**Kick-off: heat pipe heat sink for the fan-cooled inverter**

Our inverter customer needs a forced-air heat sink with heat pipes to cool its power modules. Without the pipes, the IGBTs would run much hotter than the rectifiers beside them. Volume is 2,000 a year.

**What it carries**
- Four IGBT modules, 94 x 34 mm, 150 W each, and four rectifiers, 93 x 20 mm, 50 W each. All run continuously.
- Each module has two M5 screws at 80 mm centres, with ISO 7089 washers.
- The busbars fix the order: one column, long sides across the airflow, two IGBTs at each end and the rectifiers between. The spacing is ours.
- In each half, between IGBT and rectifier: one temperature sensor (M2.5 screw, 6 mm ring lug) and one 4 mm tube probe.

**What it fits into**
- Indoor cabinet, inlet air up to 40 °C, airflow horizontal along the column. The fan gives 145 m³/h against at most 110 Pa.
- The chassis takes M5 screws with washers or an earth lug 10 mm across. The earth lug needs bare metal.
- The sheet-metal duct has 2 mm brackets on M4 x 8 screws. Chassis and duct are drilled to our drawing.

**Targets**
- Mounting face no more than 50 K above inlet air at 800 W.
- Face flat within 0.05 mm per 100 mm, as the module makers require.
- No larger than 340 x 165 x 145 mm, and no heavier than 8 kg, so that one fitter can hold it in place.
- Price €180 ex works.

**Who makes it**
A heat-sink machining shop. Dedicated tooling must stay under €8,000, and hand work under 30 minutes a unit.

The designer's answer:

**Where the heat is, and where it has to go**

The total is 800 W, but it is lopsided. Each half of the column has 300 W of IGBTs at its outer end and 100 W of rectifiers toward the middle. The air sets the floor: 145 m³/h is 0.040 m³/s, about 0.046 kg/s, so it warms by 800 / (0.046 x 1007) = 17 K on its way through. That leaves 33 K of the 50 K for everything between the face and the air.

**Getting enough surface past a weak fan**

An extruded sink comes to mind first. At a gap ratio of about 15:1, which ordinary extrusion manages, fins 127 mm high on an 18 mm base need gaps of 8.5 mm. With 2 mm fins, a 165 mm width then holds 15 channels, or 1.3 m² over 340 mm. At roughly 16 W/m²K and 72% fin efficiency, the air film alone takes over 50 K. Separate fins fixed into a base can stand closer, but that means dozens of joints a unit, against 30 minutes of hand work.

So I skive the fins from the base itself. There is no joint at the root and no die to buy. I use 50 fins, 1 mm thick at 2.9 mm pitch, 112 mm high and 306 mm long. The gap is 1.9 mm, so the height is 59 times the gap, near the limit of what skiving can make.

The 49 channels have 98 x 0.306 x 0.112 = 3.4 m² of wall. In laminar flow the film is about 52 W/m²K, and such tall thin fins are only about 39% efficient, so the mean film rise is 800 / (52 x 3.36 x 0.39) = 12 K. Fins half as high would lose only about 13% of that conductance, but they fail on pressure. At 112 mm the air moves at 3.9 m/s and friction is 12 x 1.9e-5 x 0.306 x 3.86 / 0.0019² = 75 Pa, or about 90 Pa with inlet and outlet losses. At half the height friction alone doubles to 150 Pa, and the fan has 110.

**The plate between modules and fins**

The base is 146 x 308 x 18 mm. The screws have a large say in its thickness: M5 holes drilled 14.5 mm deep leave 3.5 mm over the fin roots, while a 12 mm plate would let them break into the channels. The thickness also spreads heat across the width, which the pipes do not do. A copper plate of this size would spread better, but it weighs about 7.2 kg before the 4.6 kg of aluminium fins, well over the 8 kg limit. Aluminium 6063-T6 does the whole job in one piece. It stays bare, for the earth lug.

**Moving heat from the IGBTs toward the rectifiers**

If each half were evenly loaded, the 83 mm from the inner edge of the IGBT pair to the end of the base would carry 400 x 83 / 154 = 216 W. It gets 300 W, so about 84 W should move inward, along the column. The pipes therefore run lengthwise.

A flat vapour chamber would do this too, but 20 holes enter the face among the modules and each would need a sealed post through the chamber. Separate pipes leave solid metal between them for drilling, and are bought from stock, which suits the €180 price.

I use ten pipes in two banks of five, centred 72 mm either side of the middle. Each is a 6 mm copper tube with a sintered wick and water, 130 mm long, flattened to 3 mm thick and 8 mm wide. One bank spans y = 7 to 137 mm and passes all four modules of its half. Full-length pipes could also share heat between the inlet and outlet halves, but a longer pipe carries less, and the outer ones would run through the middle chassis screws. At an estimated 35 W each, the three pipes under the modules carry 105 W against the 84 W. The airflow is horizontal, so the wick has no height to lift against.

The pipes lie on lines 0, 27.5 and 58.5 mm from the centreline. The outermost lie beyond the modules' edges at 47 mm and collect only what spreads through the base.

**Flush copper without cutting into the vapour**

The modules need one flat plane, so base, pipes and epoxy are fly cut together at the end. That cut takes 0.15 mm of copper. On a round 6 mm pipe it would expose a strip only 1.9 mm wide; on the flattened pipe it exposes about 6.5 mm.

The wall is 0.5 mm, so 0.35 mm remains. Pipe thickness may be out by 0.05 mm, and I allow 0.02 mm each for groove, bond and levelling. With all four at their limits the cut takes 0.04 to 0.26 mm, which always meets copper and leaves at least 0.24 mm.

Each groove is 8.2 x 133 mm and 2.95 mm deep: 0.1 mm of bond plus 3 mm of pipe, less the 0.15 mm cut. Its floor edges have a 1.5 mm radius around the pipe's 1.4 mm, so the bond stays 0.1 mm thick round the bend. The plan corners are 2.5 mm, for a 5 mm cutter.

Solder would conduct better than glue, but aluminium needs plating before it will take solder readily, and the price has no room for that. I choose an alumina-filled epoxy of 1.5 W/mK with 0.1 mm glass beads, which set the gap. Over a pipe's 990 mm² that is 0.067 K/W. If only half the length condenses, 35 W costs about 5 K, which is acceptable.

The epoxy goes in twice. A bed is dosed into the empty groove and the pipe is pressed into it wet. The filler is heaped over the seams and the welded fill tail once the bed is hard. In one pour, the surplus would get in the way of the clamp that holds the pipes down.

**Fitting the screws between pipes and modules**

The IGBTs sit at 88 and 122.5 mm from the middle, 0.5 mm apart, and the rectifiers at 15 and 49 mm. That leaves 12 mm between IGBT and rectifier for the sensor screw and the probe well. A 6 mm lug clears the IGBT by 0.5 mm, and a 4 mm tube clears the rectifier by 1 mm.

Eight M5 chassis holes run round the edge. The end rows are at 145 mm, where a 10 mm lug clears the IGBT by 0.5 mm. The two middle holes stand in the 11 mm bridge between the banks, with 3 mm of metal to each groove, the tightest place on the face.

M5 threads are tapped 12 mm deep. With 9 mm engaged they hold about π x 5 x 9 x 0.8 x 130 = 15 kN, more than an 8.8 screw, which breaks at about 11 kN. The duct gets three M4 holes in each long side, 8 mm below the face and tapped 8.5 mm. The middle two run into the chassis holes, but their threads stop 0.5 mm short, so the screws cannot meet.

**Order of work**

1. Mill the blank, skive it in the softer T4 temper and age it to T6. Ageing runs at about 185 °C, so it comes before any epoxy or pipe.
2. Rough the face, mill the grooves, and drill and tap the sides in a jig.
3. Dose the beds, press in the pipes with their tails outward, and cure under a ribbed clamp that bears on the pipes alone.
4. Heap on the filler and cure it.
5. Fly cut everything to one plane, then drill and tap the face in the same set-up, so no epoxy gets into the face threads.

The jig and the clamp are the main dedicated tools.

**Check against the brief**

- Face 50 K above inlet air: to be tested. At the outlet end I estimate 17 K of air rise, 17 K of film (12 K x 300/216, as if the pipes moved no heat) and 4 K through the base under an IGBT (150 x 0.018 / (200 x 0.0032)), so 38 K, plus a few K for spreading across the width.
- Fan pressure, 110 Pa: to be tested; estimate 90 Pa.
- Flatness, 0.05 mm per 100 mm: to be tested on the first units.
- Size: met, 308 x 146 x 130 mm against 340 x 165 x 145 mm.
- Mass: met, 6.8 kg against 8 kg.
- Module, sensor, probe, chassis and duct interfaces: met only with the IGBTs centred on their screws, since the lugs clear them by 0.5 mm and an IGBT can float 0.7 mm. This stays open: the IGBT seats, sensor screws and end chassis holes must be respaced before release. Through a 2 mm bracket, the M4 x 8 duct screws reach 6 mm into their 8.5 mm of thread. The earth lug sits on bare aluminium.
- Price, tooling and hand work: not costed. They decided for skived fins, stock pipes and epoxy. The shop has yet to quote against €180 and €8,000 of tooling, and to work out the hand work against 30 minutes; release waits for both.

These weak spots remain:

- Module holes can let an IGBT float 0.7 mm on its screws, more than the 0.5 mm between a pair, so the fitter must start all four screws and centre both modules before tightening. To end this, the pair needs a gap of more than 2 x 0.7 = 1.4 mm; the base may grow by 32 mm to give it.
- The holes do not take M6 screws, which many 34 mm wide IGBT modules call for. The brief says M5; the customer has still to confirm that for the modules chosen.
- No pipe joins the two halves, and the base alone carries little heat between them, so the outlet half runs warmer.
- A drill that strays into a pipe ruins it, and pipes cannot be replaced.

design.py (build123d, millimetres) builds the pieces and their assembly, and ends with product, the parts list, where each made piece names the folder of its shop programs. Its other words: bodies: what moves as one, the first standing still; joins: how the copies of a body hold; order: each copy with the way it comes from, and how far; part_of: the larger machine; in_place: wound, tied or threaded where it sits; yearly: how many are made in a year; spec: the ratings, loads, sizes and flows of such a product.

FILE: design.py
"""Heat pipe IGBT heat sink: a skived aluminium body with ten heat pipes bedded flush in its face."""
from build123d import *


# Base and fins. Every piece has z = 0 in the mounting face; fins and pipes run along y.
WIDTH, LENGTH, BASE = 146, 308, 18
EDGE_BREAK = 0.4
FIN_COUNT, FIN_PITCH = 50, 2.9
FIN, FIN_LENGTH, FIN_HEIGHT = 1, 306, 112
HEIGHT = BASE + FIN_HEIGHT

# Heat pipe: a stock 6 mm pipe, sold flattened to 8 x 3
PIPE_LENGTH, PIPE_WIDTH = 130, 8
PIPE_D, PIPE_HEIGHT, PIPE_WALL = 6, 3, 0.5
TAIL_LENGTH, TAIL_ROOT_D, TAIL_TIP_D = 4, 2.2, 1.6  # welded fill tail, under the epoxy
PIPE_SKIM = 0.15  # copper that the fly cut takes when it brings base, pipes and epoxy to one plane
PIPE_Z = PIPE_SKIM - PIPE_HEIGHT / 2
BOND = 0.1  # epoxy under and beside the pipe
ADHESIVE = f"alumina-filled epoxy adhesive, 1.5 W/mK, with {BOND} mm glass spacer beads"

# Grooves: two banks of five
GROOVE_X, BANK_Y = (-58.5, -27.5, 0, 27.5, 58.5), 72
GROOVE_WIDTH, GROOVE_LENGTH, GROOVE_CORNER = PIPE_WIDTH + 2 * BOND, 133, 2.5
GROOVE_DEPTH, GROOVE_FILLET = BOND + PIPE_HEIGHT - PIPE_SKIM, 1.5
GROOVES = [(x, y) for y in (-BANK_Y, BANK_Y) for x in GROOVE_X]

# Places of the holes
MODULE_CENTRES = 80
IGBT_Y = (88, 122.5)  # sink 34: seats for 94 x 34 IGBT modules, on M5 screws with ISO 7089 washers
RECTIFIER_Y = (15, 49)  # sink 20: seats for 93 x 20 rectifier modules, on the same screws and washers
FIXING_X, FIXING_Y = 61.5, 145  # chassis screws and the earth screw, with washers or a lug 10 across
SENSOR_X, SENSOR_Y = -14.5, 67.5  # temperature sensors with ring lugs 6 across
PROBE_X, PROBE_Y = 14.5, 62  # plain wells for 4 mm tube probes, which stand clear of the rectifiers
SIDE_Y, SIDE_Z = (-133.5, 0, 133.5), -8
SEATS = sorted(s * y for s in (-1, 1) for y in IGBT_Y + RECTIFIER_Y)
MODULE_HOLES = [(s * MODULE_CENTRES / 2, y) for s in (-1, 1) for y in SEATS]
FIXING_HOLES = [(s * FIXING_X, t * FIXING_Y) for s in (-1, 0, 1) for t in (-1, 0, 1) if s or t]
SENSOR_HOLES = [(SENSOR_X, s * SENSOR_Y) for s in (-1, 1)]
PROBE_HOLES = [(PROBE_X, s * PROBE_Y) for s in (-1, 1)]

# Blind metric coarse threads as size, tapped depth and drilled depth
FACE_THREADS = {(2.5, 6, 7.5): SENSOR_HOLES, (5, 12, 14.5): MODULE_HOLES + FIXING_HOLES}
# The middle side holes are drilled out into the fixing holes; their threads end short, so the screws cannot meet
SIDE_THREAD = (4, 8.5, 11)
TAP_DRILL = {2.5: 2.05, 4: 3.3, 5: 4.2}
WELL_D, WELL_DEPTH = TAP_DRILL[5], 14


def groove():
    """The room of one groove."""
    with BuildPart() as room:
        with BuildSketch():
            RectangleRounded(GROOVE_WIDTH, GROOVE_LENGTH, GROOVE_CORNER)
        extrude(amount=-GROOVE_DEPTH)
        fillet(room.edges().group_by(Axis.Z)[0], GROOVE_FILLET)
    return room.part


def make_finned_base():
    room = groove()
    with BuildPart() as base:
        with BuildSketch():
            Rectangle(WIDTH, LENGTH)
        extrude(amount=-BASE)
        chamfer(base.edges().group_by(Axis.Z)[-1], EDGE_BREAK)
        with Locations(GROOVES):
            add(room, mode=Mode.SUBTRACT)
        for (size, tapped, drilled), places in FACE_THREADS.items():
            with Locations(places):
                CounterBoreHole(TAP_DRILL[size] / 2, size / 2, tapped, drilled)
        with Locations(PROBE_HOLES):
            CounterSinkHole(WELL_D / 2, WELL_D / 2 + EDGE_BREAK, WELL_DEPTH, 90)
        size, tapped, drilled = SIDE_THREAD
        for side in (-1, 1):
            with Locations([Location((side * WIDTH / 2, y, SIDE_Z), (0, side * 90, 0)) for y in SIDE_Y]):
                CounterBoreHole(TAP_DRILL[size] / 2, size / 2, tapped, drilled)
        with BuildSketch(Plane.XY.offset(-BASE)):
            with GridLocations(FIN_PITCH, 0, FIN_COUNT, 1):
                Rectangle(FIN, FIN_LENGTH)
        extrude(amount=-FIN_HEIGHT)
    return base.part


def make_heat_pipe():
    """The outside of a sealed copper and water unit with a sintered wick, as fly cut; its tail points to +y."""
    with BuildPart() as pipe:
        with BuildSketch(Plane.XY.offset(PIPE_SKIM)):
            with Locations((0, -TAIL_LENGTH / 2)):
                SlotOverall(PIPE_LENGTH - TAIL_LENGTH, PIPE_WIDTH, rotation=90)
        extrude(amount=-PIPE_HEIGHT)
        fillet(pipe.edges().filter_by(Plane.XY), GROOVE_FILLET - BOND)
        with Locations(Location((0, PIPE_LENGTH / 2, PIPE_Z), (-90, 0, 0))):
            Cone(TAIL_ROOT_D / 2, TAIL_TIP_D / 2, TAIL_LENGTH + PIPE_HEIGHT / 2,
                 align=(Align.CENTER, Align.CENTER, Align.MAX))
        split(bisect_by=Plane.XY, keep=Keep.BOTTOM)
    return pipe.part


def epoxy(keep):
    """What a pipe leaves free of its groove, below or above its middle."""
    room, pipe = groove(), make_heat_pipe()
    with BuildPart() as resin:
        add(room)
        add(pipe, mode=Mode.SUBTRACT)
        split(bisect_by=Plane.XY.offset(PIPE_Z), keep=keep)
    return resin.part


def make_epoxy_bed():
    """The bond line, which carries the heat between a pipe and the base."""
    return epoxy(Keep.BOTTOM)


def make_epoxy_filler():
    """The grey seam round a pipe and the patch over its tail, as fly cut."""
    return epoxy(Keep.TOP)


if __name__ == "__main__":
    finned_base, heat_pipe = make_finned_base(), make_heat_pipe()
    epoxy_bed, epoxy_filler = make_epoxy_bed(), make_epoxy_filler()
    tails_outward = [Location((x, y, HEIGHT), (0, 0, 0 if y > 0 else 180)) for x, y in GROOVES]
    assembly = Compound(children=[
        Location((0, 0, HEIGHT)) * finned_base,  # Finned base-1
        *[place * heat_pipe for place in tails_outward],  # Heat pipe
        *[place * epoxy_bed for place in tails_outward],  # Epoxy bed
        *[place * epoxy_filler for place in tails_outward],  # Epoxy filler
    ])

PIPES, BEDS, FILLERS = ([f"{piece}-{n + 1}" for n in range(len(GROOVES))]
                        for piece in ("Heat pipe", "Epoxy bed", "Epoxy filler"))
EPOXY = {"material": "cast epoxy", "grade": ADHESIVE, "finish": "#8f8f98 plastic"}

product = {
    "name": "Heat pipe IGBT heat sink",
    "yearly": 2000,
    "part_of": "fan-cooled power inverter",
    "pieces": {
        # T6 is the finished temper: the body is skived in T4 and aged before the grooves are cut
        "Finned base": {"folder": "finned_base", "material": "aluminium 6063-T6", "finish": "aluminium"},
        "Heat pipe": {"bought": f"heat pipe {PIPE_D} x {PIPE_LENGTH}, flattened to {PIPE_HEIGHT} +-0.05 thick, "
                                f"{PIPE_WIDTH} wide at most, wall {PIPE_WALL}, sintered wick",
                      "material": "copper", "finish": "copper", "grams": 14},
        "Epoxy bed": {"folder": "epoxy_bed", **EPOXY},
        "Epoxy filler": {"folder": "epoxy_filler", **EPOXY},
    },
    "bodies": {"sink": ["Finned base-1", *PIPES, *BEDS, *FILLERS]},
    "joins": [[resin, other, "glue"] for layer in (BEDS, FILLERS) for resin, pipe in zip(layer, PIPES)
              for other in ("Finned base-1", pipe)],
    "order": [
        {"put": ["Finned base-1"]},
        {"put": BEDS, "in_place": "poured"},
        # A ribbed clamp presses the pipes into the wet beds, down onto the spacer beads, until the epoxy has cured
        {"put": PIPES, "from": [0, 0, 1], "travel": 20},
        # The filler is heaped over the face; once it is hard, the base's last step fly cuts and taps the whole
        {"put": FILLERS, "in_place": "poured"},
    ],
    "spec": {
        "size": [WIDTH, LENGTH, HEIGHT],
        "grams": 6800,
        "watts_lost": 800,  # four IGBT modules of 150 W and four rectifiers of 50 W
        "cooling": "forced air",  # 145 m3/h along y from the inverter's fan and duct
        "mates": [["Finned base-1", "sink 34" if abs(y) in IGBT_Y else "sink 20", [0, y, HEIGHT], [0, 0, 1]]
                  for y in SEATS],
    },
}
